We sell butane-propane valve cartridges to walkers and campers, and want our own stove to sell beside them.
The product is a single-burner backpacking gas stove that sits straight on top of an upright push-and-twist cartridge.

1. Volume: 200,000 a year.
2. Heat input: 1,100 to 1,400 W with vapour at 3 bar absolute, on blends from 80/20 to 70/30 butane-propane. The user lights it with a match.
3. Flame: set by hand, from full down to a simmer of a quarter. It stays where it is set and shuts off fully. The control must take 0.6 Nm and must not come off in the hand.
4. Pots: up to 4 kg, with bases from 60 to 160 mm. Dragging a full pot sideways must not make its supports give way.
5. Packed, without cartridge: within 150 x 100 x 65 mm.
6. Mass without cartridge: 210 g at most.
7. It must fit our EN 417 cartridge's valve cup:
   - bead 33 mm outside and 24.6 inside, with a 26.6 groove starting 2.5 below its top
   - floor 10.5 below the bead's top
   - twelve teeth in the wall, 20 across their tips
   - smooth central boss of 11.1, its lip 0.4 below the bead's top, with a gasket for a 3.1 spigot
   - plug that opens from 1.85 to 3.5 below that lip.
8. Fitting: push on, then less than a quarter turn, without tools. It stays on until turned back, and takes 3 Nm at the end of the turn. The joint must be sealed before the plug opens, and until it has shut again.
9. Pressure: up to 8 bar from a hot cartridge.
10. Standards: EN 521 for the appliance, EN 549 for seals.
11. Heat: the control can be worked bare-handed while the stove burns, and long burning at full flame must not harm the seals.

---

Heights are in mm above the connector's lowest face. The cartridge's bead tops out at 10 and its boss's lip at 9.6.

**What the brief loads**

A 4 kg pot is 40 N, or 10 N on each of four supports. If the gasket weeps, 8 bar acts on the whole 11.1 boss: 97 mm² x 0.8 N/mm² = 77 N pushing the stove off. Packed height is limited to 100, so connector, valve, mixing tube, burner and pot gap must share it.

**Fitting a pot stand into 65 mm**

1. *Four arms that swing about upright legs.* Fixed arms spanning 132 mm cannot pack into a 65 mm width. Three swinging arms never rock, but a pot on a 57.5 mm support radius tips once its weight is 29 mm off centre; with four it is 41 mm. Turning two opposite arms by 90° lays all four parallel.

2. *Each arm is one bent 3.8 mm steel wire.* The flat top run lies 32 to 57.5 mm from the stove's axis. At its outer end 10 N gives 10 x 43 = 430 Nmm at the leg. The weakest section is where the ears are pinched, about 4.3 mm³, so it sees 100 MPa against 355. If the pot rocks onto two arms, that doubles, and dragging it then adds about 80 MPa. Four arms weigh 47 g (132 mm of wire each).

3. *Notches latch the arms.* An ear 1.6 thick sits in a notch 2 deep with nearly square walls. A dragged pot with friction 0.4 twists an arm by 4 N x 43 mm = 172 Nmm, about 48 MPa on the notch wall, or twice that with two arms loaded. Sloping detents would let that force lift the ear out. The user lifts the arm 2.5 mm against a spring, turns it, and lets it drop. With all four in their second notches, the flat runs start 23 mm from the axis and take a 60 mm mug.

**Holding a cartridge that has only a bead**

4. *Three flexible lugs, then a wedge behind them.* The cup has no bayonet slots, so something must snap past the bead. The acetal lugs carry ribs that overlap it by 0.7 mm. Lugs alone would not hold: 77 N of gas and an estimated 70 N from the flat seal put up to 49 N inward on each through its 45° rib back, while about 5 N bends it clear. A nylon locking ring therefore sits inside. Its collar meshes with the cup's twelve teeth, so a 45° twist of the stove brings three heels behind the lugs with 0.05 mm of play.

5. *Stops, clicks and return.* Three stops on the ring meet the lugs' edges; 3 Nm puts about 89 N on each. Separate pawls click over ribs, at an estimated 0.4 Nm to lock and 0.65 Nm to undo. A light torsion spring returns the ring, so that the lugs are free to bend at the next fitting.

6. *Seal first, open second.* A flat seal alone would be touched 1.05 mm after the plug starts to open. An O-ring near the mouth of the connector's recess grips the boss 2.5 mm before the push tube reaches the gasket. It is squeezed 23% and seals radially, whatever play the lugs have. The flat seal backs it up.

**Simmering with a 0.21 mm jet**

7. *Jet.* Choked flow through 0.21 mm, with a coefficient of 0.8, gives about 88 g/h at 3 bar absolute, or 1,220 W on 80/20 and 1,200 W on 70/30. A 0.2 mm jet gives 1,110 and 1,090 W, which misses the range by about 1% on 70/30. I go no larger because the rate rises in proportion to pressure as the cartridge warms.

8. *A slim needle, not a flat valve face.* The jet's area is 0.035 mm². A flat face over a 2 mm seat opens that much in 0.0055 mm, about 4° of a 0.5 mm pitch thread. A needle of 5° a side needs 0.063 mm, or 46°. It shuts on the edge of the seat bore. A cone 0.2 mm behind it lands if the knob is forced, so the needle beds in by no more than 0.018 mm a side.

9. *Two turns, then a pin.* The M5 x 0.5 spindle travels 1 mm before a groove flank meets a cross pin, so it cannot be screwed out. At 0.6 Nm the 3.7 mm groove root sees 60 MPa in shear. Two O-rings, squeezed 21%, seal the spindle and add friction that holds the setting.

**Mixing in a short height**

10. *Upright mixing tube.* Four 3 mm holes admit air just above the jet's nose. The mixture passes a 5 mm throat that widens to 6. A tube 15 mm longer would give more mixing length but make the stove 103 mm high.

11. *Burner.* Ninety slots total 214 mm², so 1,220 W is 5.7 W/mm². A brass gauze behind them evens the flow and stops flashback. The pot stands 8.4 mm above the cap.

**Making 200,000 a year**

- Body: die-cast zinc, because one casting forms four sockets, valve boss and deck. It needs draft and a cored underside; passages, seat, threads and leg bores are machined.
- Spindle, jet, cylinder, push tube: turned from free-cutting brass. The mixing tube is annealed 304 stainless, which conducts about a seventh as well as brass and so keeps heat from the body. It is slower to turn, but ductile enough for its end to be swaged.
- Cap and bowl: 0.5 mm stainless, blanked, drawn and pierced.
- Arms: CNC bent in one plane, ears pinched, foot shouldered, then plated.
- Coupling ring (acetal), locking ring and knob (PA6): injection moulded. Slots in the coupling ring's roof let tool blades form the backs of the ribs.
- Springs are coiled or bent; washers and flat seal are blanked; the bronze filter is sintered.
- Bought: gauze ring, O-rings, grooved pin.

**Assembly**

1. Fit O-rings to the spindle, screw it into the body and press in the stop pin from below.
2. Press in the filter and screw in the jet.
3. Drop in the arms, add springs and washers from below, and rivet each foot. The burner would later cover the legs.
4. Join locking ring, return spring and coupling ring with a 30° twist; place them under the body.
5. Fit push tube, flat seal and O-rings to the cylinder, then screw it through the rings into the body with threadlocker. Leak test.
6. Swage the mixing tube to the bowl, add the gauze and curl the cap's rim under.
7. Screw on the burner between the spread arms, press on the knob and burn test.

**Check against the brief**

1. Volume: processes chosen for it; cost not worked out.
2. Heat: not shown yet. The sum gives 1,220 W on 80/20 and 1,200 W on 70/30, but on 70/30 a bore of 0.201 mm, or a coefficient of 0.73 instead of the assumed 0.8, falls to 1,100 W. To be measured, and the bore and its tolerance set from that.
3. Flame: a quarter rate comes at about 12° of the knob and at least 90% at 90°, so simmering takes a careful hand. Stem strength at 0.6 Nm: met, with 60 MPa against about 170 in shear for drawn brass. The pin ends the opening, but the groove's edge bears on it over a small area; that stop at 0.6 Nm, the knob's grip on its knurl, holding of the setting, tight shut-off and the zinc seat are to be tested.
4. Pots: sizes met. Strength met cold, also with two arms loaded; hot wire to be tested. Dragging: met cold, with 96 MPa on the notch wall against about 200 for die-cast zinc, two arms loaded. Zinc softens with heat, so the wall has to be checked again at the body's measured temperature. An arm must be lifted by its leg, since it binds if pulled at the loop.
5. Packed size: met, 132 x 88 x 58 mm.
6. Mass: about 185 g by calculation; to be weighed.
7. Cartridge fit: drawn to the given cup; to be tried on cartridges before moulds are cut.
8. Fitting: 45° and the sealing order are met. At 3 Nm the lug roots reach an estimated 58 MPa against acetal's 65, a thin margin, and **missed** warm: at 80 °C acetal has about half that. Stiff stops beside the lugs must take the end of the turn instead; room for them has to be worked out. To be tested warm, as is the lugs' hold under 147 N.
9. 8 bar: leak and proof pressure to be tested.
10. EN 521 and EN 549: to be tested.
11. Heat: **missed** at the upper end of the estimate; to be tested. With a brass mixing tube and 1,110 W the body is estimated at 80 to 130 °C, depending on how much heat the cartridge takes; the upper end is too hot for zinc, nitrile and acetal over long use. At 1,220 W the rise is up to a tenth more. The stainless tube lets less heat down; how far that cools the body, and whether a heat shield is needed too, has to be worked out. Nor is it known whether the knob stays cool enough for a bare hand, above all under a wide pot; a long burn must settle that, and a shield would have to shade the knob if it gets too hot.

**To do next**

The model that follows has neither the stiff stops nor a heat shield yet. All three points below hold up its release, as do the tests above.

1. Coupling ring: redraw it and twist it to 3 Nm warm.
2. Mixing tube: make it and measure the body and knob over a long burn.
3. Jet: drill it, measure the heat input and set the bore and its tolerance.

design.py (build123d, millimetres) builds the pieces and their assembly, and ends with product, the parts list, where each made piece names the folder of its shop programs. Its other words: bodies: what moves as one, the first standing still; joins: how the copies of a body hold; joints: a tree, each at 0 in the pose drawn; after: joints that move first; holds_by: the pair that keeps a setting, or hand, or load; stops: copies that meet at the end of a range; springs: their two ends; order: each copy with the way it comes from, and how far; show: about six seconds of the product at work; stands: false if it is held, hung or bolted down; mounted: what a wall, door or bench holds; bends: pressed aside as the other moves; carries: the load of its use; yearly: how many are made in a year; spec: the ratings, loads, sizes and flows of such a product; turn: leaves its place by turning.

FILE: design.py
"""Camping gas stove for a push-and-twist valve cartridge: valve shut, connector released, arms spread."""
from math import asin, atan2, cos, degrees, hypot, radians, sin, tan

from build123d import *

# Most pieces on the upright axis are drawn at their fitted height; profiles are (radius, height).

# Body
body_z, parting_z, deck_z, deck_wall, deck_edge = 23, 40.5, 42, 2.2, 1.4
body_r, body_foot_r, body_inner_r = 18.8, 18.4, 17
neck_r, neck_z, spigot_z = 5.3, 45.8, 52
tube_thread, tube_pitch = 7, 0.5
column_r, column_z = 6.7, 16.5
boss_r, boss_x, boss_z = 6.3, 20.5, 27
barrel_w, barrel_z = 9.6, 29
rib_w, rib_z, rib_angles = 1.4, 23.5, range(0, 360, 90)  # they key the coupling ring and stand on it
seal_bore, seal_bore_z, lead_in, lead_angle = 10, 18.3, 0.3, 30
inlet_thread, inlet_pitch, inlet_tap_z, inlet_floor_z = 8, 0.75, 28.7, 29.9
inlet_x, passage_d, outlet_z, well_d, well_z = -2.5, 1.6, 36, 2.6, 38.5
jet_thread, jet_pitch, jet_seat_r, jet_tap_z, jet_floor_z = 4, 0.5, 2.3, 45.9, 45
filter_bore, filter_floor_z = 3, 41.8

# Valve, along x
spindle_z, stem_d, stem_end = 34, 5, 39
seat_d, seat_x, seat_floor_x, chamber_x, cone_angle, cone_r = 2, -0.9, -3.5, -0.2, 45, 1.7
# The needle shuts on the edge of the seat's reamed bore, and meters from there whatever that bore's size: a quarter of the gas at
# 12 degrees of the knob, half at 26, 90% at 90. The thread twists it out of its seat, and its point never leaves the bore
needle_angle, needle_l = 5, 1.2
cone_gap = 0.2  # the cone behind the needle stands clear, and lands before a hard hand can wedge the needle 0.02 into the bore
spindle_thread, spindle_pitch, spindle_turns = 5, 0.5, 2
thread_from, thread_to, valve_tap_x = 1.7, 7.2, 0.7
overtravel = 0.5  # only needle and cone stop the spindle: all else leaves it this much further
gland_d, gland_x, land_r = 6, thread_to + 1 - overtravel, 2.95
mouth_d, mouth_x, journal_d = 6.8, 14.2, 6.65  # the O-rings go in clear of the pin's hole
cord, groove_w, groove_depth, groove_xs = 1.2, 1.6, 0.9, (8.7, 10.8)  # O-rings
pin_d, pin_l, stop_x, stop_y = 2, 10, 15.6, 3
pin_face_r = 1.5  # a cast flat round the pin's hole, on which its drill starts clear of the skirt
knurl_x = 32.5  # a straight knurl from here to the end of the stem drives the knob
knob_x, knob_l, knob_wall = 24.5, 21.5, 1.6
knob_r, knob_waist_r, knob_tip_r = 10.5, 9.65, 7.6
flute_r, flute_depth, flute_slope = 5, 2.2, 19
marker_h, marker_w, marker_angle = 0.9, 1.3, -53
hub_r, hub_z, knob_grip = 3.8, 2, 0.1

# Arms and their sockets
arms, socket_at, socket_r, socket_shift, socket_z = 4, 14.5, 5.1, 0.5, 45.5
notch_w, notch_r, notch_angle, sector_angle, sector_depth = 2, 3.25, 45, 75, 3
notch_depth, notch_draft = 2, 3  # square walls lock an arm until it is lifted by its leg
leg_bore, guide_r, guide_z, pocket_z, pocket_d = 3.95, 3.8, 34, 29, 5.4
wire, bend_r, loop_r, tip_bend_r = 3.8, 5, 6.5, 4
run_z, top_z, tip_z = 62.3, 86, 81.4
elbow_x, reach, tip_x = 24.5, 49.5, 13.6
ear_l, ear_t, ear_h, ear_z, pinch_w, pinch_h = 6, 1.6, notch_depth, socket_z - notch_depth, 1.8, 4
washer_d, washer_t, washer_z, rivet_d, head_d, head_h = 6, 0.6, 25.9, 2, 2.8, 0.6
spring_d, spring_wire, spring_free, spring_coils = 5.2, 0.6, 8.8, 4
leg_z = washer_z + washer_t  # the leg's shoulder
spring_l = guide_z - leg_z
arm_lift, arm_swing = pocket_z - leg_z, 102.8  # an arm swings until it meets its neighbour

# Burner
sheet, cap_z, cap_r, cap_slope, rim_r, rim_z = 0.5, 79.5, 15.3, 25, 20.6, 71.8
ports, port_w, port_l, port_zs = 30, 1.4, 2, (77.1, 75.15, 73.2)
gauze_t, meshes, mesh_rows, mesh_pitch, mesh_w = 0.2, 120, 7, 0.85, 0.55
bowl_z, bowl_seat_r, bowl_cone_r, bowl_r = 67.5, 6, 16.5, 19.7
keys, key_r = 6, 0.4  # notches in the bowl, which the swage fills: the burner is screwed tight by its head
tube_foot_r, tube_foot_z, tube_z, waist_r = 7, 46, 42.5, 6.5
chamber_r, waist_z, tube_step_z, tube_r, swage_r = 5, 49, 58.5, 4, 3.5
throat_d, throat_z, exit_d = 5, 59.3, 6  # a venturi that widens by 3.5 degrees a side
tube_tap_z, chamber_z, air_angles, air_d, air_z = spigot_z + 0.8, 57.9, range(45, 360, 90), 3, 56.3
jet_bore, jet_land, jet_way, jet_af, jet_h, jet_l = 0.21, 0.5, 1.8, 5, 2.4, 5.3
filter_d, filter_h = filter_bore + 0.03, 2.5

valve_d, valve_lip_z, valve_stroke = 11.1, 9.6, 3.6
skirt_r, skirt_z = 14.5, 10
skirt_in, roof_z, flange_t = skirt_r - 1.35, rib_z - 1.6, 1.5
nave_r, nave_z, lip_t, end_play = 8.3, 15, 1.4, 0.35
teeth, tooth_r, scallop_r, scallop_depth, tooth_angle, collar_h = 12, 11, 2.5, 1.3, 6, 4.5
lugs, lug_angle, first_lug, lock_angle = 3, 45, 90, 45
lug_in, lug_out, lug_rib_r, lug_z, rib_back_z = 10.95, 11.95, 13, 5, 6.8
lug_flare = 4  # the lugs' edges end the lock's turn, so each lug thickens toward its root and flares into the roof
sleeve_r, heel_r, heel_z, stop_r, stop_z, stop_hole = 9, lug_in - 0.05, 7.5, 11.7, 12.3, 1.8
pawl_r, pawl_t, pawl_w, nose_w, nose_z, pawl_angle = 10.2, 1.5, 7.5, 2.2, stop_z + 0.5, 67.5
detent_rise, detent_lead, detent_angle = 0.55, 30, 29  # three clicks hold the lock with about 0.7 Nm
window_w, window_h, mark_r = 6.4, 5, 0.5
cylinder_r, step_r, shoulder_r, shoulder_z, foot_z, cylinder_top = 7.5, 6.1, 8.3, 1.5, 0.3, 27.5
seal_d, seal_hole, seal_t, seal_squeeze = 11.6, 5.5, 3, 0.7
recess_r, recess_z, slot_w, slot_depth = valve_d / 2 + 0.1, valve_lip_z - seal_squeeze + seal_t, 2, 0.8
# An O-ring grips the boss before the push tube enters it, and seals however the stove rises on its lugs
boss_ring, boss_cord, boss_ring_z, boss_groove_w, boss_groove_r = 10.5, 1.5, 3.5, 2, valve_d / 2 + 1.15
push_d, push_shank, push_collar_d, push_bore, push_z, push_top = 3.1, 3, 3.6, 1.2, valve_lip_z - valve_stroke, 17
push_way, push_hole, push_hole_z = 1.5, 0.8, 7.2
coil_r, coil_wire, coil_turns, coil_pitch, coil_z = 9.3, 0.6, 2.95, 0.8, 18.1
coil_bend, coil_legs, coil_angle = 1.5, (11, 9), 45


def polar(r, angle):
    return r * cos(radians(angle)), r * sin(radians(angle))


def arcs_at(part, z):
    return part.edges().filter_by(GeomType.CIRCLE).filter_by_position(Axis.Z, z - 0.01, z + 0.01)


def relief(start, end, root):
    """A groove in a turned profile, as a face to take away."""
    with BuildSketch() as groove:
        with Locations((root, start)):
            Rectangle(3, end - start, align=Align.MIN)
    return groove.sketch


UP = (Align.CENTER, Align.CENTER, Align.MIN)
valve_axis = Plane((0, 0, spindle_z), x_dir=(0, 0, -1), z_dir=(1, 0, 0))
socket_angles = [180 / arms + k * 360 / arms for k in range(arms)]
sockets = [Pos(*polar(socket_at, a)) * Rot(Z=a) for a in socket_angles]
lug_places = [Rot(Z=first_lug + k * 360 / lugs) for k in range(lugs)]


def body_hollow():
    """Four pockets under the deck, between column, valve barrel, ribs and leg guides"""
    under = deck_z - deck_wall
    with BuildPart() as hollow:
        with BuildSketch(Plane.XZ):
            Polygon((column_r, column_z), (column_r + 0.45, under), (body_inner_r - 0.45, under), (body_inner_r, body_z), (body_inner_r, column_z), align=None)
        revolve(axis=Axis.Z)
        with BuildSketch(Plane.XY.offset(barrel_z)):
            Rectangle(body_r, barrel_w, align=(Align.MIN, Align.CENTER))
        extrude(amount=deck_z - barrel_z, taper=-1.5, mode=Mode.SUBTRACT)
        with BuildSketch(*[Rot(Z=a) * Pos(Z=rib_z) for a in rib_angles]):
            Rectangle(body_r, rib_w, align=(Align.MIN, Align.CENTER))
        extrude(amount=deck_z - rib_z, taper=-1.2, mode=Mode.SUBTRACT)
        with BuildSketch(*[s * Pos(Z=pocket_z) for s in sockets]):
            Circle(guide_r)
            Rectangle(guide_r, 2 * guide_r, align=(Align.MIN, Align.CENTER))
        extrude(amount=deck_z - pocket_z, taper=-1.5, mode=Mode.SUBTRACT)
        fillet(hollow.edges().group_by(Axis.Z)[-1], 0.5)
    return hollow.part


def body_shell():
    """The casting before it is machined: deck, skirt, column, sockets and side boss."""
    with BuildPart() as shell:
        with BuildSketch(Plane.XZ):
            Polygon((0, column_z), (column_r + 1, column_z), (column_r + 1, body_z), (body_foot_r, body_z), (body_r, parting_z),
                    (body_r - 0.05, deck_z), (neck_r + 0.1, deck_z), (neck_r, neck_z), (0, neck_z), align=None)
        revolve(axis=Axis.Z)
        fillet(arcs_at(shell, deck_z).sort_by(SortBy.RADIUS)[-1], deck_edge)
        # Raised sockets, flush with the outer wall
        with BuildPart() as raised:
            with BuildSketch(*[s * Pos(socket_shift, 0, parting_z) for s in sockets]):
                Circle(socket_r)
            extrude(amount=socket_z - parting_z, taper=3)
            with Locations((0, 0, parting_z)):
                Cone(body_r - 0.1, body_r - 0.25, socket_z - parting_z, align=UP, mode=Mode.INTERSECT)
            fillet(raised.edges().group_by(Axis.Z)[-1], 0.4)
        fillet([e for e in arcs_at(shell, deck_z) if e.radius < socket_at], 0.5)
        # Side boss, round above and square below
        with BuildSketch(valve_axis.offset(body_inner_r)):
            Circle(boss_r)
            Rectangle(spindle_z - boss_z, 2 * boss_r, align=(Align.MIN, Align.CENTER))
        extrude(amount=boss_x - body_inner_r, taper=1)
        add(body_hollow(), mode=Mode.SUBTRACT)
        # Spring pockets, room for the washers, and the way in for the stop pin
        with Locations([s * Pos(Z=body_z) for s in sockets]):
            Cone(washer_d / 2 + 0.23, washer_d / 2 + 0.1, pocket_z - body_z, align=UP, mode=Mode.SUBTRACT)
        with Locations([s * Pos(Z=pocket_z) for s in sockets]):
            Cone(pocket_d / 2 + 0.1, pocket_d / 2, guide_z - pocket_z, align=UP, mode=Mode.SUBTRACT)
        with Locations((stop_x, stop_y, body_z)):
            Cone(pin_face_r + 0.12, pin_face_r, barrel_z - body_z, align=UP, mode=Mode.SUBTRACT)
        # Two notches for one ear, and a wide sector for the other
        tops = [s * Pos(Z=socket_z) for s in sockets]
        with BuildSketch(*[top * Rot(Z=a) for top in tops for a in (-notch_angle, notch_angle)]):
            Rectangle(notch_r, notch_w, align=(Align.MIN, Align.CENTER))
        extrude(amount=-notch_depth, taper=notch_draft, mode=Mode.SUBTRACT)
        with BuildSketch(*tops):
            Circle(leg_bore / 2 - 0.1)
        extrude(amount=-notch_depth, taper=notch_draft, mode=Mode.SUBTRACT)
        with BuildSketch(*tops):
            Polygon((0, 0), polar(9, 180 - sector_angle), polar(9, 180), polar(9, 180 + sector_angle), align=None)
            Circle(notch_r + 0.1, mode=Mode.INTERSECT)
        extrude(amount=-sector_depth, taper=3, mode=Mode.SUBTRACT)
    return shell.part


spigot_profile = [(tube_thread / 2 - 0.3, spigot_z), (tube_thread / 2, spigot_z - 0.3), (tube_thread / 2, neck_z + 1),
                  (tube_thread / 2 - 0.35, neck_z + 1), (tube_thread / 2 - 0.35, neck_z)]
seat_mouth_r = seat_d / 2 + (chamber_x - seat_x) * tan(radians(cone_angle))


def make_body():
    with BuildPart() as body:
        add(body_shell())
        # Threaded spigot, the jet's conical seat, the filter's bore and the outlet
        with BuildSketch(Plane.XZ):
            Polygon((0, spigot_z), *spigot_profile, (0, neck_z), align=None)
        revolve(axis=Axis.Z)
        with Locations((0, 0, spigot_z)):
            CounterBoreHole((jet_thread - jet_pitch) / 2, jet_thread / 2, spigot_z - jet_tap_z, spigot_z - jet_floor_z)
            CounterSinkHole(filter_bore / 2, jet_seat_r, spigot_z - filter_floor_z, 90)
            Hole(passage_d / 2, spigot_z - outlet_z)
        with Locations((0, 0, well_z)):
            Cone(well_d / 2 - 0.3, well_d / 2, jet_floor_z - well_z, align=UP, mode=Mode.SUBTRACT)
        # Seat for the cylinder, and the inlet
        with Locations(Pos(Z=column_z) * Rot(X=180)):
            CounterBoreHole(inlet_thread / 2, seal_bore / 2, seal_bore_z - column_z, inlet_tap_z - column_z)
            Hole((inlet_thread - inlet_pitch) / 2, inlet_floor_z - column_z)
            CounterSinkHole(1, seal_bore / 2 + lead_in, 1, 2 * lead_angle)
        with Locations((inlet_x, 0, inlet_floor_z)):
            Cylinder(passage_d / 2, spindle_z - inlet_floor_z, align=UP, mode=Mode.SUBTRACT)
        # Gland, spindle thread, valve chamber and conical seat
        for d, x in (mouth_d, mouth_x), (gland_d, gland_x), (spindle_thread, valve_tap_x), (spindle_thread - spindle_pitch, chamber_x), (seat_d, seat_floor_x):
            with Locations(valve_axis.offset(x)):
                Cylinder(d / 2, boss_x - x, align=UP, mode=Mode.SUBTRACT)
        for r, x, angle in (mouth_d / 2 + lead_in, boss_x, lead_angle), (mouth_d / 2, mouth_x, lead_angle), (seat_mouth_r, chamber_x, cone_angle):
            with Locations(valve_axis.offset(x)):
                CounterSinkHole(seat_d / 4, r, 1.5, 2 * angle)
        with Locations((stop_x, stop_y, barrel_z)):
            Cylinder(pin_d / 2, pin_l + 0.5, align=UP, mode=Mode.SUBTRACT)
        with Locations([s * Pos(Z=guide_z) for s in sockets]):
            Cylinder(leg_bore / 2, socket_z - guide_z, align=UP, mode=Mode.SUBTRACT)
    return body.part


def cone_x(r):
    """Where the conical mouth of the seat has radius r."""
    return seat_x + (r - seat_d / 2) / tan(radians(cone_angle))


# Grooves as (from, to, root radius): thread relief, two O-rings, travel of the stop pin
stop_groove = (stop_x - pin_d / 2 - spindle_turns * spindle_pitch, stop_x + pin_d / 2 + overtravel, stop_y - pin_d / 2 - 0.15)
spindle_grooves = [(thread_to, thread_to + 1, 2.1), *[(x, x + groove_w, land_r - groove_depth) for x in groove_xs], stop_groove]
journal_end = stop_groove[1] + 1.3
point_x, needle_slope = seat_x - needle_l, tan(radians(needle_angle))
root_x = seat_x + cone_gap / (1 - needle_slope / tan(radians(cone_angle)))
needle = [(seat_d / 2 + (x - seat_x) * needle_slope, x) for x in (point_x, root_x)]
spindle_profile = [*needle, (cone_r, cone_x(cone_r) + cone_gap), (cone_r, thread_from), (spindle_thread / 2 - 0.3, thread_from),
                   (spindle_thread / 2, thread_from + 0.3), (spindle_thread / 2, thread_to + 1), (land_r - 0.15, thread_to + 1), (land_r - 0.15, groove_xs[0] + 0.5),
                   (land_r, groove_xs[0] + 1), (land_r, stop_x - 0.5), (journal_d / 2, stop_x + 0.5), (journal_d / 2, journal_end),
                   (stem_d / 2, journal_end + 0.8), (stem_d / 2, stem_end - 0.5), (stem_d / 2 - 0.3, stem_end)]


def make_spindle():
    with BuildPart() as spindle:
        with BuildSketch(Plane.XZ):
            Polygon((0, point_x), *spindle_profile, (0, stem_end), align=None)
            for groove in spindle_grooves:
                add(relief(*groove), mode=Mode.SUBTRACT)
        revolve(axis=Axis.Z)
    return spindle.part


def knob_form(inset=0):
    """A tapering barrel with two finger flutes; with an inset, the hollow inside it."""
    with BuildPart() as form:
        with BuildSketch(Plane.XZ):
            with BuildLine():
                foot, tip = (knob_r - inset, 0), (knob_tip_r - inset * 0.8, knob_l - inset)
                ThreePointArc(foot, (knob_waist_r - inset, knob_l / 2), tip)
                Polyline(tip, (0, knob_l - inset), (0, 0), foot)
            make_face()
        revolve(axis=Axis.Z)
        flute = Pos(0, knob_tip_r - flute_depth + flute_r / cos(radians(flute_slope)), knob_l) * Rot(X=flute_slope)
        with Locations(flute, Rot(Z=180) * flute):
            Cylinder(flute_r + inset, 3 * knob_l, mode=Mode.SUBTRACT)
        fillet(form.edges().group_by(Axis.Z)[-1], 0.6)
    return form.part


def make_knob():
    with BuildPart() as knob:
        with Locations(polar(marker_h, marker_angle)):
            Cylinder(knob_r - 0.1, marker_w, align=UP)
        fillet(arcs_at(knob, marker_w), marker_w / 2)
        add(knob_form())
        # Hollow, with a hub, a web and a bore for the spindle's knurl
        add(knob_form(knob_wall), mode=Mode.SUBTRACT)
        with BuildPart():
            with BuildSketch(Plane.XY.offset(hub_z)):
                Circle(hub_r)
                Rectangle(1.2, 2 * knob_r)
            extrude(amount=knob_l - hub_z, taper=-0.6)
            add(knob_form(knob_wall / 2), mode=Mode.INTERSECT)
        grip_r, grip_z, end_z = (stem_d - knob_grip) / 2, knurl_x - knob_x, stem_end - knob_x
        with BuildSketch(Plane.XZ):
            Polygon((0, hub_z), (stem_d / 2 + 0.25, hub_z), (stem_d / 2 + 0.15, grip_z - 0.5), (grip_r, grip_z), (grip_r, end_z),
                    (grip_r - 0.6, end_z), (grip_r - 0.7, knob_l - knob_wall), (0, knob_l - knob_wall), align=None)
        revolve(axis=Axis.Z, mode=Mode.SUBTRACT)
    return knob.part


def arm_path(foot):
    """Leg, level run, rising run, return bend, top run and tip, in one upright plane."""
    dx, dz = reach - loop_r - elbow_x, top_z - loop_r - run_z
    rise = atan2(dz, dx) - asin(loop_r / hypot(dx, dz))
    corner = elbow_x + (top_z - run_z) / tan(rise)
    with BuildLine(Plane.XZ) as path:
        FilletPolyline((0, foot), (0, run_z), (elbow_x, run_z), (corner, top_z), (tip_x, top_z), (tip_x, tip_z), radius=(bend_r, bend_r, loop_r, tip_bend_r))
    return path.wire()


def bent_wire(foot):
    """The leg ends in a shoulder for the washer, and a rivet shank down to the foot"""
    with BuildPart() as arm:
        with BuildSketch(Plane.XY.offset(leg_z)):
            Circle(wire / 2)
        sweep(path=arm_path(leg_z))
        chamfer(arcs_at(arm, tip_z), 0.3)
        with Locations((0, 0, foot)):
            Cylinder(rivet_d / 2, leg_z - foot, align=UP)
    return arm.part


def make_arm():
    with BuildPart() as arm:
        add(bent_wire(washer_z - head_h))
        # Two ears, pinched out of the leg, round above and square below
        ears = Rot(Z=-notch_angle)
        with Locations(ears * Pos(Z=ear_z)), GridLocations(pinch_w + wire, ear_t + wire, 2, 2):
            Box(wire, wire, pinch_h, align=UP, mode=Mode.SUBTRACT)
        with BuildSketch(ears * Pos(Z=ear_z) * Plane.YZ.location) as section:
            Rectangle(ear_t, ear_h, align=(Align.CENTER, Align.MIN))
            fillet(section.vertices().group_by(Axis.Y)[-1], 0.6)
        extrude(amount=ear_l / 2, both=True)
        # Rivet head under the washer
        with Locations((0, 0, washer_z - head_h)):
            Cone(head_d / 2 - 0.2, head_d / 2, head_h, align=UP)
    return arm.part


def make_arm_washer():
    """Seats the spring and ends the arm's lift"""
    with BuildPart() as washer:
        Cylinder(washer_d / 2, washer_t, align=UP)
        Hole(rivet_d / 2 + 0.05)
    return washer.part


def make_arm_spring():
    with BuildPart() as spring:
        Cylinder(spring_d / 2, spring_l, align=UP)
        Hole(spring_d / 2 - spring_wire)
    return spring.part


def pressing(points, radii, t):
    """A round shell of sheet t thick about a middle line."""
    with BuildPart() as shell:
        with BuildSketch(Plane.XZ):
            with BuildLine():
                FilletPolyline(*points, radius=radii)
            trace(line_width=t)
        revolve(axis=Axis.Z)
    return shell.part


def wall_r(z):
    """Radius of the middle of the cap's sloping wall."""
    return cap_r + (cap_z - sheet / 2 - z) * tan(radians(cap_slope))


def on_wall(z, angle):
    """A place on the cap's wall: z points out of it, x down its slope."""
    return Rot(Z=angle) * Pos(wall_r(z), 0, z) * Rot(Y=90 - cap_slope)


flange_z, hem_r = rim_z - sheet / 2, rim_r - sheet / 2
cap_line = [(0, cap_z - sheet / 2), (cap_r, cap_z - sheet / 2), (wall_r(flange_z), flange_z), (hem_r, flange_z)]
cap_radii, hem_l = (1.6, 0.9, 0.49), 1.2
hem = [(hem_r, flange_z - 2 * sheet), (hem_r - hem_l, flange_z - 2 * sheet)]  # curled under the bowl
port_places = [on_wall(z, (k + (row + 1) % 2 / 2) * 360 / ports) for row, z in enumerate(port_zs) for k in range(ports)]


def make_burner_cap(hem=hem, radii=(*cap_radii, cap_radii[-1])):
    with BuildPart() as cap:
        add(pressing([*cap_line, *hem], radii, sheet))
        with BuildSketch(*[place * Pos(Z=-1) for place in port_places]):
            SlotOverall(port_l, port_w)
        extrude(amount=2, mode=Mode.SUBTRACT)
    return cap.part


gauze_inset = (sheet + gauze_t) / 2 + 0.02
gauze_top, gauze_foot = cap_z - sheet / 2 - gauze_inset, rim_z - sheet + 0.04
gauze_line = [(cap_r - 2.3, gauze_top), *[(wall_r(z) - gauze_inset / cos(radians(cap_slope)), z) for z in (gauze_top, gauze_foot)]]
mesh_zs = [port_zs[1] + (row - mesh_rows / 2) * mesh_pitch for row in range(mesh_rows)]


def make_gauze():
    with BuildPart() as gauze:
        add(pressing(gauze_line, cap_radii[0] - gauze_inset, gauze_t))
        with Locations([Rot(Z=k * 360 / meshes) * Pos(wall_r(z) - gauze_inset, 0, z) for z in mesh_zs for k in range(meshes)]):
            Box(1, mesh_w, mesh_w, align=UP, mode=Mode.SUBTRACT)
    return gauze.part


bowl_line = [(swage_r + 0.05, bowl_z + sheet / 2), (bowl_seat_r, bowl_z + sheet / 2), (bowl_cone_r, flange_z - sheet), (bowl_r, flange_z - sheet)]
bowl_bend = 2.5


def make_burner_bowl():
    with BuildPart() as bowl:
        add(pressing(bowl_line, bowl_bend, sheet))
        with Locations((0, 0, bowl_z)), PolarLocations(swage_r, keys):
            Hole(key_r)
    return bowl.part

tube_outside = [(tube_foot_r - 0.2, tube_z), (tube_foot_r, tube_z + 0.2), (tube_foot_r, tube_foot_z), (waist_r, tube_foot_z + 0.5), (waist_r, waist_z),
                (chamber_r, waist_z + 1.5), (chamber_r, tube_step_z), (tube_r, tube_step_z + 1), (tube_r, bowl_z), (swage_r, bowl_z)]
swage = [(swage_r, bowl_z + sheet), (tube_r + 0.1, bowl_z + sheet), (tube_r + 0.1, bowl_z + 2 * sheet), (exit_d / 2, bowl_z + 2 * sheet)]
diffuser = [(exit_d / 2, bowl_z), (throat_d / 2, throat_z)]

def turned_tube(end):
    core_r = (tube_thread - tube_pitch) / 2
    with BuildPart() as tube:
        with BuildSketch(Plane.XZ):
            Polygon(*tube_outside, *end, *diffuser, (throat_d / 2, chamber_z + (core_r - throat_d / 2) * tan(radians(31))), (core_r, chamber_z),
                    (core_r, tube_tap_z), (tube_thread / 2, tube_tap_z), (tube_thread / 2, neck_z), (neck_r + 0.35, neck_z), (neck_r + 0.35, tube_z), align=None)
        revolve(axis=Axis.Z)
        with Locations([Rot(Z=a) * Pos(Z=air_z) * Rot(Y=90) for a in air_angles]):
            Cylinder(air_d / 2, tube_foot_r, align=UP, mode=Mode.SUBTRACT)
    return tube.part


def make_mixing_tube():
    with BuildPart() as tube:
        add(turned_tube(swage))
        with Locations((0, 0, bowl_z)), PolarLocations(swage_r, keys):
            Cylinder(key_r - 0.02, sheet, align=UP)
    return tube.part


jet_nose = [(1, jet_h), (jet_af / 2 - 0.1, jet_h - 0.7), (jet_af * 0.6, jet_h - 1)]
jet_cone = [(r, r - jet_seat_r) for r in (jet_thread / 2, jet_af / 2 - 0.05)]  # it seals in the spigot's countersink
jet_relief = (jet_cone[0][1] - 1, jet_cone[0][1], jet_thread / 2 - 0.4)
jet_shank = [(jet_thread / 2 - 0.3, -jet_l), (jet_thread / 2, 0.3 - jet_l), *jet_cone, (jet_nose[-1][0], jet_cone[1][1])]


def make_jet():
    with BuildPart() as jet:
        with BuildSketch(Plane.XZ):
            Polygon(*jet_shank, *jet_nose[::-1], (0, jet_h), (0, -jet_l), align=None)
            add(relief(*jet_relief), mode=Mode.SUBTRACT)
        revolve(axis=Axis.Z)
        with BuildSketch():
            RegularPolygon(jet_af / 2, 6, major_radius=False)
        extrude(amount=jet_l, both=True, mode=Mode.INTERSECT)
        with Locations((0, 0, -jet_l)):
            Cylinder(jet_way / 2, jet_l + jet_h - jet_land, align=UP, mode=Mode.SUBTRACT)
        Hole(jet_bore / 2)
    return jet.part


def make_filter():
    """Porous bronze plug, pressed into the body under the jet"""
    with BuildPart() as plug:
        Cylinder(filter_d / 2, filter_h, align=UP)
    return plug.part


# The steel that forms the back of a lug's rib comes down through a slot in the roof
slot_profile = [(lug_out - 0.17, rib_z), (lug_out, rib_back_z + lug_rib_r - lug_out), (lug_rib_r, rib_back_z),
                (skirt_in + 0.05, rib_back_z), (skirt_in + 0.25, rib_z)]


def lug_slots():
    with BuildPart() as slots:
        for place in lug_places:
            with BuildSketch(place * Rot(Z=-lug_angle / 2 - 2) * Plane.XZ.location):
                Polygon(*slot_profile, align=None)
            revolve(axis=Axis.Z, revolution_arc=lug_angle + 4)
    return slots.part


stop_from, stop_to = lug_angle / 2, 360 / lugs - lug_angle / 2 - lock_angle
stop_middle = (stop_from + stop_to) / 2


def make_coupling_ring():
    top = body_z + flange_t
    with BuildPart() as ring:
        # Three long flexible lugs, each with a rib that has a 35 degree lead-in and a 45 degree back
        with BuildSketch(Plane.XZ):
            Polygon((lug_in, lug_z), (lug_out, lug_z), (lug_rib_r, lug_z + 1.5), *slot_profile[2::-1], (lug_in - 0.9, rib_z),
                    (lug_in - 0.9, roof_z), (lug_in - 0.2, stop_z), align=None)
        revolve(axis=Axis.Z)
        with BuildPart(mode=Mode.SUBTRACT) as gaps:
            with BuildSketch(Plane.XY.offset(lug_z)):
                with Locations(lug_places):
                    Polygon(polar(7, lug_angle / 2), polar(24, lug_angle / 2), polar(24, 360 / lugs - lug_angle / 2), polar(7, 360 / lugs - lug_angle / 2), align=None)
            extrude(amount=roof_z - lug_z, taper=1)
            fillet(gaps.edges().group_by(Axis.Z)[-1], lug_flare)
        # Between them three stiff pawls, each a leaf with a nose, which hold the lock without moving the lugs
        pawls, leaf_z = [p * Rot(Z=pawl_angle) * Pos(pawl_r, 0) for p in lug_places], nave_z + 0.2
        with BuildSketch(*[p * Pos(Z=leaf_z) for p in pawls]):
            Rectangle(pawl_t, pawl_w, align=(Align.MIN, Align.CENTER))
        extrude(amount=roof_z - leaf_z, taper=-0.7)
        with BuildSketch(*[p * Pos(Z=leaf_z) for p in pawls]) as nose:
            Rectangle(pawl_t, nose_w, align=(Align.MIN, Align.CENTER))
            chamfer(nose.vertices().group_by(Axis.X)[0], 0.7)
        extrude(amount=nose_z - leaf_z, taper=0.5)
        # Nave with its lip, roof, skirt and top flange
        with BuildSketch(Plane.XZ) as section:
            Polygon((step_r + 0.1, nave_z), (nave_r, nave_z), (nave_r + 0.15, roof_z), (skirt_in - 0.15, roof_z), (skirt_in, skirt_z), (skirt_r, skirt_z),
                    (skirt_r + 0.4, body_z), (body_inner_r - 0.2, body_z), (body_inner_r - 0.25, top), (skirt_in + 0.55, top), (skirt_in + 0.5, rib_z),
                    (column_r + 0.35, rib_z), (column_r + 0.2, nave_z + lip_t), (step_r + 0.1, nave_z + lip_t), align=None)
            fillet(section.vertices().filter_by_position(Axis.Y, roof_z - 0.1, roof_z + 0.1), 0.5)
        revolve(axis=Axis.Z)
        add(lug_slots(), mode=Mode.SUBTRACT)
        # Notches for the body's ribs, and a hole for the return spring
        with Locations([Rot(Z=a) * Pos(skirt_r, 0, rib_z) for a in rib_angles]):
            Box(6, rib_w + 0.25, flange_t, align=UP, mode=Mode.SUBTRACT)
        with Locations(coil_path() @ 1):
            Hole(coil_wire / 2 + 0.3, coil_legs[1] + 0.5)
        # A window at the back: when locked, a stop fills it, with its mark under the point
        with BuildSketch(lug_places[-1] * Rot(Z=stop_middle + lock_angle) * Plane.YZ.offset(lug_out + 0.5).location * Pos(Y=skirt_z)):
            Polygon((0, 0), (window_w / 2, 0), (window_w / 2 - 0.2, window_h - 2), (0, window_h), align=None)
            mirror(about=Plane.YZ)
        extrude(amount=3, mode=Mode.SUBTRACT)
    return ring.part


def make_locking_ring():
    top, heel_to = nave_z - end_play, 360 / lugs - lug_angle / 2 - 4
    with BuildPart() as ring:
        with BuildSketch():
            Circle(tooth_r)
            with PolarLocations(tooth_r - scallop_depth + scallop_r, teeth, start_angle=tooth_angle):
                Circle(scallop_r, mode=Mode.SUBTRACT)
        extrude(amount=collar_h, taper=-0.6)
        # Sleeve, and for each lug a heel, whose lead-in wedges it out under the bead, and a hollow stop with a mark
        with Locations((0, 0, collar_h)):
            Cone(sleeve_r + 0.1, sleeve_r - 0.1, top - collar_h, align=UP)
        with BuildSketch(Plane.XY.offset(collar_h)):
            with Locations(lug_places):
                Polygon(polar(8.5, stop_to - 3), polar(13, stop_to - 3), polar(heel_r + 1.2, heel_to - 22), polar(heel_r - 0.8, heel_to), polar(8.5, heel_to), align=None)
            Circle(heel_r, mode=Mode.INTERSECT)
        extrude(amount=heel_z - collar_h, taper=1.5)
        with BuildSketch(Plane.XY.offset(collar_h)):
            with Locations(lug_places):
                Polygon(polar(8.5, stop_from), polar(13, stop_from), polar(13, stop_to), polar(8.5, stop_to), align=None)
            Circle(stop_r, mode=Mode.INTERSECT)
        extrude(amount=stop_z - collar_h, taper=1)
        with Locations([p * Pos(*polar(stop_r - 0.15, stop_middle), collar_h) for p in lug_places]):
            Cone(mark_r + 0.1, mark_r, stop_z - collar_h, align=UP)
        # On each stop a detent rib for a pawl, with a gentle lead-in and a 45 degree back
        crest, flank = pawl_r + detent_rise, detent_rise + 0.15
        back, lead = -0.25 - flank, 0.25 + flank / tan(radians(detent_lead))
        with BuildSketch(*[p * Rot(Z=detent_angle) * Pos(Z=stop_z) for p in lug_places]):
            Polygon((8.5, back), (crest - flank, back), (crest, -0.25), (crest, 0.25), (crest - flank, lead), (8.5, lead), align=None)
        extrude(amount=top - stop_z, taper=0.5)
        leg = coil_path() @ 0  # the return spring stands in one of the stops
        with Locations([p * Pos(*polar(coil_r + 0.5, coil_angle - 1), leg.Z) for p in lug_places]):
            Cone(stop_hole / 2 - 0.15, stop_hole / 2, top - leg.Z, align=UP, mode=Mode.SUBTRACT)
        with Locations((0, 0, shoulder_z)):
            Cone(cylinder_r + 0.12, cylinder_r + 0.24, nave_z - shoulder_z, align=UP, mode=Mode.SUBTRACT)
        Cylinder(shoulder_r + 0.15, shoulder_z, align=UP, mode=Mode.SUBTRACT)
    return ring.part


def coil_path():
    """A left-hand coil with one leg down in a stop of the locking ring. The other is long: it is through the roof
    before the stops meet the lugs, so a twist of the rings winds the spring as they go together"""
    with BuildLine() as path:
        coil = Helix(coil_pitch, coil_turns * coil_pitch, coil_r, center=(0, 0, coil_z), lefthand=True)
        for end, way in (0, -1), (1, 1):
            along, up = way * (coil % end), Vector(0, 0, way)
            bend = Plane(coil @ end, x_dir=along, z_dir=along.cross(up))
            arc = add(bend * Edge.make_circle(coil_bend, Plane((0, coil_bend, 0)), -90, along.get_angle(up) - 90))
            foot = max((v.center() for v in arc.vertices()), key=lambda p: way * p.Z)
            Line(foot, foot + up * coil_legs[end])
    line = Wire(path.edges())
    line = line if (line @ 0).Z < (line @ 1).Z else Wire(line.wrapped.Reversed())
    return line.rotate(Axis.Z, first_lug + coil_angle - degrees(atan2((line @ 0).Y, (line @ 0).X)))


def make_return_spring():
    path = coil_path()
    with BuildPart() as spring:
        with BuildSketch(Plane(path @ 0, z_dir=path % 0)):
            Circle(coil_wire / 2)
        sweep(path=path)
    return spring.part


static_r, static_top = (seal_bore - 0.1) / 2 - groove_depth, seal_bore_z - 0.2  # the neck inside the static O-ring
cylinder_relief = (static_top, static_top + 1, inlet_thread / 2 - 0.55)
cylinder_profile = [(inlet_thread / 2 - 0.5, cylinder_top), (inlet_thread / 2, cylinder_top - 0.5), (inlet_thread / 2, static_top + 0.8), (static_r, static_top + 0.3),
                    (static_r, column_z), (step_r, column_z), (step_r, nave_z), (cylinder_r, nave_z), (cylinder_r, shoulder_z), (shoulder_r, shoulder_z), (shoulder_r, foot_z)]
recess_profile = [(recess_r + 0.4, foot_z), (recess_r, foot_z + 1), (recess_r, recess_z), (push_shank / 2, recess_z)]


def make_cylinder():
    """Takes the cartridge's boss and holds both rings on; its step seats on the body, metal on metal"""
    with BuildPart() as cylinder:
        with BuildSketch(Plane.XZ):
            Polygon(*cylinder_profile, *recess_profile, (push_shank / 2, cylinder_top), align=None)
            add(relief(*cylinder_relief), mode=Mode.SUBTRACT)
            with Locations((0, boss_ring_z)):
                Rectangle(boss_groove_r, boss_groove_w, align=(Align.MIN, Align.CENTER), mode=Mode.SUBTRACT)
            # An undercut round the seal, which the squeezed rubber bulges into
            with Locations((0, valve_lip_z)):
                Rectangle(boss_groove_r, recess_z - valve_lip_z, align=Align.MIN, mode=Mode.SUBTRACT)
        revolve(axis=Axis.Z)
        with Locations((0, 0, foot_z)):
            Box(3 * shoulder_r, slot_w, 2 * slot_depth, mode=Mode.SUBTRACT)
    return cylinder.part


collar_z, push_r = recess_z - seal_t + 1, push_shank / 2 + 0.01
push_profile = [(push_r - 0.15, push_top), (push_r, push_top - 0.5), (push_r, recess_z), (push_collar_d / 2, recess_z),
                (push_collar_d / 2, collar_z), (push_d / 2, collar_z), (push_d / 2, push_z + 0.6), (push_d / 2 - 0.3, push_z)]


def make_push_tube():
    """Enters the cartridge's own gasket, then opens its plug; its shank is knurled and pressed in up to the collar"""
    with BuildPart() as tube:
        with BuildSketch(Plane.XZ):
            Polygon(*push_profile, (push_bore / 2, push_z), (push_bore / 2, recess_z), (push_way / 2, recess_z), (push_way / 2, push_top), align=None)
        revolve(axis=Axis.Z)
        with Locations(Pos(Z=push_hole_z) * Rot(Y=90)):
            Hole(push_hole / 2)
    return tube.part


def make_cartridge_seal():
    """Soft nitrile, pressed into the cylinder's recess; squeezed 23% by the boss's lip, it fills 82% of its room"""
    with BuildPart() as seal:
        Cylinder(seal_d / 2, seal_t, align=UP)
        Hole(seal_hole / 2)
    return seal.part


def make_o_ring(bore, cord=cord):
    with BuildPart() as ring:
        Torus((bore + cord) / 2, cord / 2)
    return ring.part


def make_stop_pin():
    with BuildPart() as pin:
        Cylinder(pin_d / 2, pin_l, align=UP)
        chamfer(pin.edges().filter_by(GeomType.CIRCLE), 0.2)
    return pin.part


if __name__ == "__main__":
    arm, washer, spring, stem_ring = make_arm(), make_arm_washer(), make_arm_spring(), make_o_ring(4)
    valve = valve_axis.location
    assembly = Compound(children=[
        Pos() * make_body(),  # Body-1
        valve * make_spindle(),  # Spindle-1
        *[valve * Pos(Z=x + groove_w / 2) * stem_ring for x in groove_xs],  # Spindle O-ring
        Pos(stop_x, stop_y, barrel_z) * make_stop_pin(),  # Stop pin-1
        valve * Pos(Z=knob_x) * make_knob(),  # Knob-1
        Pos(Z=jet_floor_z - filter_h) * make_filter(),  # Filter-1
        Pos(Z=spigot_z) * make_jet(),  # Jet-1
        Pos() * make_mixing_tube(),  # Mixing tube-1
        Pos() * make_burner_bowl(),  # Burner bowl-1
        Pos() * make_gauze(),  # Gauze-1
        Pos() * make_burner_cap(),  # Burner cap-1
        *[s * arm for s in sockets],  # Arm
        *[s * Pos(Z=leg_z) * spring for s in sockets],  # Arm spring
        *[s * Pos(Z=washer_z) * washer for s in sockets],  # Arm washer
        Pos() * make_coupling_ring(),  # Coupling ring-1
        Pos() * make_return_spring(),  # Return spring-1
        Pos() * make_locking_ring(),  # Locking ring-1
        Pos() * make_cylinder(),  # Cylinder-1
        Pos(Z=(column_z + seal_bore_z) / 2) * make_o_ring(8),  # Static O-ring-1
        Pos() * make_push_tube(),  # Push tube-1
        Pos(Z=recess_z - seal_t) * make_cartridge_seal(),  # Cartridge seal-1
        Pos(Z=boss_ring_z) * make_o_ring(boss_ring, boss_cord),  # Boss O-ring-1
    ])


def made(folder, material, finish, **more):
    return {"folder": folder, "material": material, "finish": finish, **more}


def thread(male, d, pitch, start, end):
    return {"male": male, "d": d, "pitch": pitch, "from": start, "to": end}


def each(name):
    return [f"{name}-{n}" for n in numbers]


numbers, up, down, out = range(1, arms + 1), [0, 0, 1], [0, 0, -1], [1, 0, 0]
pivots = {n: polar(socket_at, a) for n, a in zip(numbers, socket_angles)}
open_angle = 360 * spindle_turns
folding = numbers[1::2]  # to pack, these two are lifted into their second notches, and lie parallel to the other two
product = {
    "name": "Camping gas stove",
    "yearly": 200000,
    "pieces": {
        "Body": made("body", "zinc", "zinc", threads=[
            thread(True, tube_thread, tube_pitch, [0, 0, spigot_z], [0, 0, neck_z + 1]),
            thread(False, jet_thread, jet_pitch, [0, 0, spigot_z], [0, 0, jet_tap_z]),
            thread(False, inlet_thread, inlet_pitch, [0, 0, seal_bore_z], [0, 0, inlet_tap_z]),
            thread(False, spindle_thread, spindle_pitch, [gland_x, 0, spindle_z], [valve_tap_x, 0, spindle_z])]),
        "Spindle": made("spindle", "brass C360", "brass", threads=[thread(True, spindle_thread, spindle_pitch, [0, 0, thread_from], [0, 0, thread_to])]),
        "Knob": made("knob", "PA6", "#0868b0 plastic"),
        "Filter": made("filter", "sintered bronze", "bronze"),
        "Mixing tube": made("mixing_tube", "stainless steel 304", "stainless steel", set=True, threads=[thread(False, tube_thread, tube_pitch, [0, 0, neck_z], [0, 0, tube_tap_z])]),
        "Burner bowl": made("burner_bowl", "stainless steel 304", "stainless steel"),
        "Burner cap": made("burner_cap", "stainless steel 304", "stainless steel", set=True),
        "Arm": made("arm", "structural steel S355", "chrome", set=True),  # only the rivet is set after fitting; the ears are pinched before plating
        "Arm spring": made("arm_spring", "stainless spring steel 301", "stainless steel"),
        "Arm washer": made("arm_washer", "stainless steel 304", "stainless steel"),
        "Coupling ring": made("coupling_ring", "acetal (POM)", "#3e464c plastic", flexible=True),  # only its lugs and pawls bend
        "Locking ring": made("locking_ring", "PA6", "#3e464c plastic"),
        "Return spring": made("return_spring", "stainless spring steel 301", "stainless steel", flexible=True),
        "Cylinder": made("cylinder", "brass C360", "brass", threads=[thread(True, inlet_thread, inlet_pitch, [0, 0, cylinder_top], [0, 0, cylinder_relief[1]])]),
        "Push tube": made("push_tube", "brass C360", "brass"),
        "Cartridge seal": made("cartridge_seal", "rubber NBR", "black rubber"),
        "Jet": made("jet", "brass C360", "brass", threads=[thread(True, jet_thread, jet_pitch, [0, 0, jet_relief[0]], [0, 0, -jet_l])]),
        # The gauze is stock cloth, which its weaver cuts and forms to a ring for this cap
        "Gauze": {"bought": "woven brass wire gauze for burners, 30 mesh, ring 37 x 7.6", "material": "brass", "finish": "brass", "grams": 1.2},
        "Spindle O-ring": {"bought": "ORING 4x1.2", "material": "rubber FKM"},
        "Static O-ring": {"bought": "ORING 8x1.2", "material": "rubber NBR"},
        "Boss O-ring": {"bought": "ORING 10.5x1.5", "material": "rubber NBR"},
        "Stop pin": {"bought": "grooved pin ISO 8740 2x10", "material": "stainless steel", "finish": "stainless steel", "grams": 0.25},
    },
    "bodies": {"frame": ["Body-1"], "spindle": ["Spindle-1", "Spindle O-ring-1", "Spindle O-ring-2", "Knob-1"], "ring": ["Locking ring-1"],
               **{f"arm{n}": [f"Arm-{n}", f"Arm washer-{n}"] for n in numbers}},
    "joins": [["Knob-1", "Spindle-1", "press"], ["Stop pin-1", "Body-1", "press"], ["Push tube-1", "Cylinder-1", "press"],
              ["Filter-1", "Body-1", "press"], ["Cartridge seal-1", "Cylinder-1", "press"],
              ["Cylinder-1", "Body-1", "glue"],  # threadlocker on the thread
              ["Mixing tube-1", "Burner bowl-1", "stake"], ["Burner cap-1", "Burner bowl-1", "crimp"],
              *[[f"Arm-{n}", f"Arm washer-{n}", "stake"] for n in numbers]],
    "joints": [
        {"name": "valve", "type": "screw", "on": "frame", "moves": "spindle", "at": [0, 0, spindle_z], "axis": out, "pitch": spindle_pitch,
         "range": [0, open_angle], "holds_by": ["Spindle O-ring-1", "Body-1"]},
        # In use the cartridge holds the ring still, and the stove turns
        {"name": "lock", "type": "hinge", "on": "frame", "moves": "ring", "at": [0, 0, 0], "axis": up, "range": [0, lock_angle],
         "holds_by": ["Locking ring-1", "Coupling ring-1"]},
        *[{"name": f"support{n}", "type": "turn-slide", "on": "frame", "moves": f"arm{n}", "at": [*pivots[n], socket_z], "axis": up,
           "range": {"slide": [0, arm_lift], "turn": [-arm_swing, arm_swing]}, "after": {f"support{n}.slide": arm_lift},
           "holds_by": [f"Arm-{n}", "Body-1"]} for n in numbers]],
    "stops": [{"joint": "valve", "at": 0, "between": ["Spindle-1", "Body-1"]}, {"joint": "valve", "at": open_angle, "between": ["Spindle-1", "Stop pin-1"]},
              *[{"joint": "lock", "at": a, "between": ["Locking ring-1", "Coupling ring-1"]} for a in (0, lock_angle)],
              *[{"joint": f"support{n}.slide", "at": at, "between": [f"{piece}-{n}", "Body-1"]} for n in numbers for at, piece in ((0, "Arm"), (arm_lift, "Arm washer"))],
              *[{"joint": f"support{n}.turn", "at": way * arm_swing, "between": [f"Arm-{n}", f"Arm-{(n + way - 1) % arms + 1}"]} for n in numbers for way in (-1, 1)]],
    "bends": [["Coupling ring-1", "Locking ring-1"]],
    "springs": [{"copy": "Return spring-1", "from": ["frame", coil_path() @ 1], "to": ["ring", coil_path() @ 0]},
                *[{"copy": f"Arm spring-{n}", "from": ["frame", [*pivots[n], guide_z]], "to": [f"arm{n}", [*pivots[n], leg_z]]} for n in numbers]],
    "order": [  # spindle, jet, cylinder and burner are screwed in, along these straight moves
        {"put": ["Body-1"]},
        {"group": "needle", "steps": [{"put": ["Spindle-1"]}, *[{"put": [f"Spindle O-ring-{n}"], "from": [-1, 0, 0], "travel": 20} for n in (2, 1)]]},
        {"put": ["@needle"], "from": out, "travel": 30},
        {"put": ["Stop pin-1"], "from": down, "travel": 25},
        {"put": ["Filter-1"], "from": up, "travel": 12},
        {"put": ["Jet-1"], "from": up, "travel": 10},
        {"put": each("Arm"), "from": up, "travel": 30},
        {"put": each("Arm spring"), "from": down, "travel": 20},
        {"put": each("Arm washer"), "from": down, "travel": 15},
        {"group": "connector", "steps": [{"put": ["Locking ring-1"]}, {"put": ["Return spring-1"], "from": up, "travel": 12},
                                         {"put": ["Coupling ring-1"], "from": up, "travel": 28}]},
        {"put": ["@connector"], "from": down, "travel": 18},
        {"group": "inlet", "steps": [{"put": ["Cylinder-1"]}, {"put": ["Push tube-1"], "from": down, "travel": 20},
                                     {"put": ["Cartridge seal-1"], "from": down, "travel": 15}, {"put": ["Boss O-ring-1"], "from": down, "travel": 6},
                                     {"put": ["Static O-ring-1"], "from": up, "travel": 12}]},
        {"put": ["@inlet"], "from": down, "travel": 30},
        {"group": "burner", "steps": [{"put": ["Burner bowl-1"]}, {"put": ["Mixing tube-1"], "from": down, "travel": 8},
                                      {"put": ["Gauze-1"], "from": up, "travel": 10}, {"put": ["Burner cap-1"], "from": up, "travel": 15}]},
        {"put": ["@burner"], "from": up, "travel": 45},
        {"put": ["Knob-1"], "from": out, "travel": 18}],
    "show": [*[{"move": {f"support{n}.{way}": to for n in folding}, "seconds": seconds} for turn in (2 * notch_angle, 0)
               for way, to, seconds in (("slide", arm_lift, 0.2), ("turn", turn, 0.9), ("slide", 0, 0.4))],
             {"move": {"lock": lock_angle}, "seconds": 0.8},
             {"move": {"valve": open_angle}, "seconds": 1.6},
             {"move": {"valve": 0}, "seconds": 1.2}],
    "carries": [{"on": each("Arm"), "newtons": 40}],
    "spec": {"size": [None, None, 90], "grams": 185, "hot": {"Burner cap-1": 500, "Gauze-1": 350, "Burner bowl-1": 250},
             "loads": [{"in": "Body-1", "bar": 8}, {"joint": "valve", "newton_metres": 0.6}, {"joint": "lock", "newton_metres": 3}],
             "flows": [{"of": "butane gas", "bar": 8, "in": [0, 0, push_z + 0.3], "out": [0, 0, filter_floor_z - 1], "bore": 0.5,
                        "open": {"valve": open_angle}, "shut": {"valve": 0}},
                       {"of": "butane gas", "bar": 8, "in": [0, 0, spigot_z - jet_l + 1], "out": [0, 0, port_zs[1]], "bore": jet_bore},
                       {"of": "air", "bar": 0, "in": [*polar(throat_d / 2, air_angles[0]), air_z], "out": [0, 0, port_zs[1]], "bore": 2}]},
    "stands": False,
    "mounted": ["Coupling ring-1"],  # it stands on its cartridge, which carries the skirt and holds the lugs
}
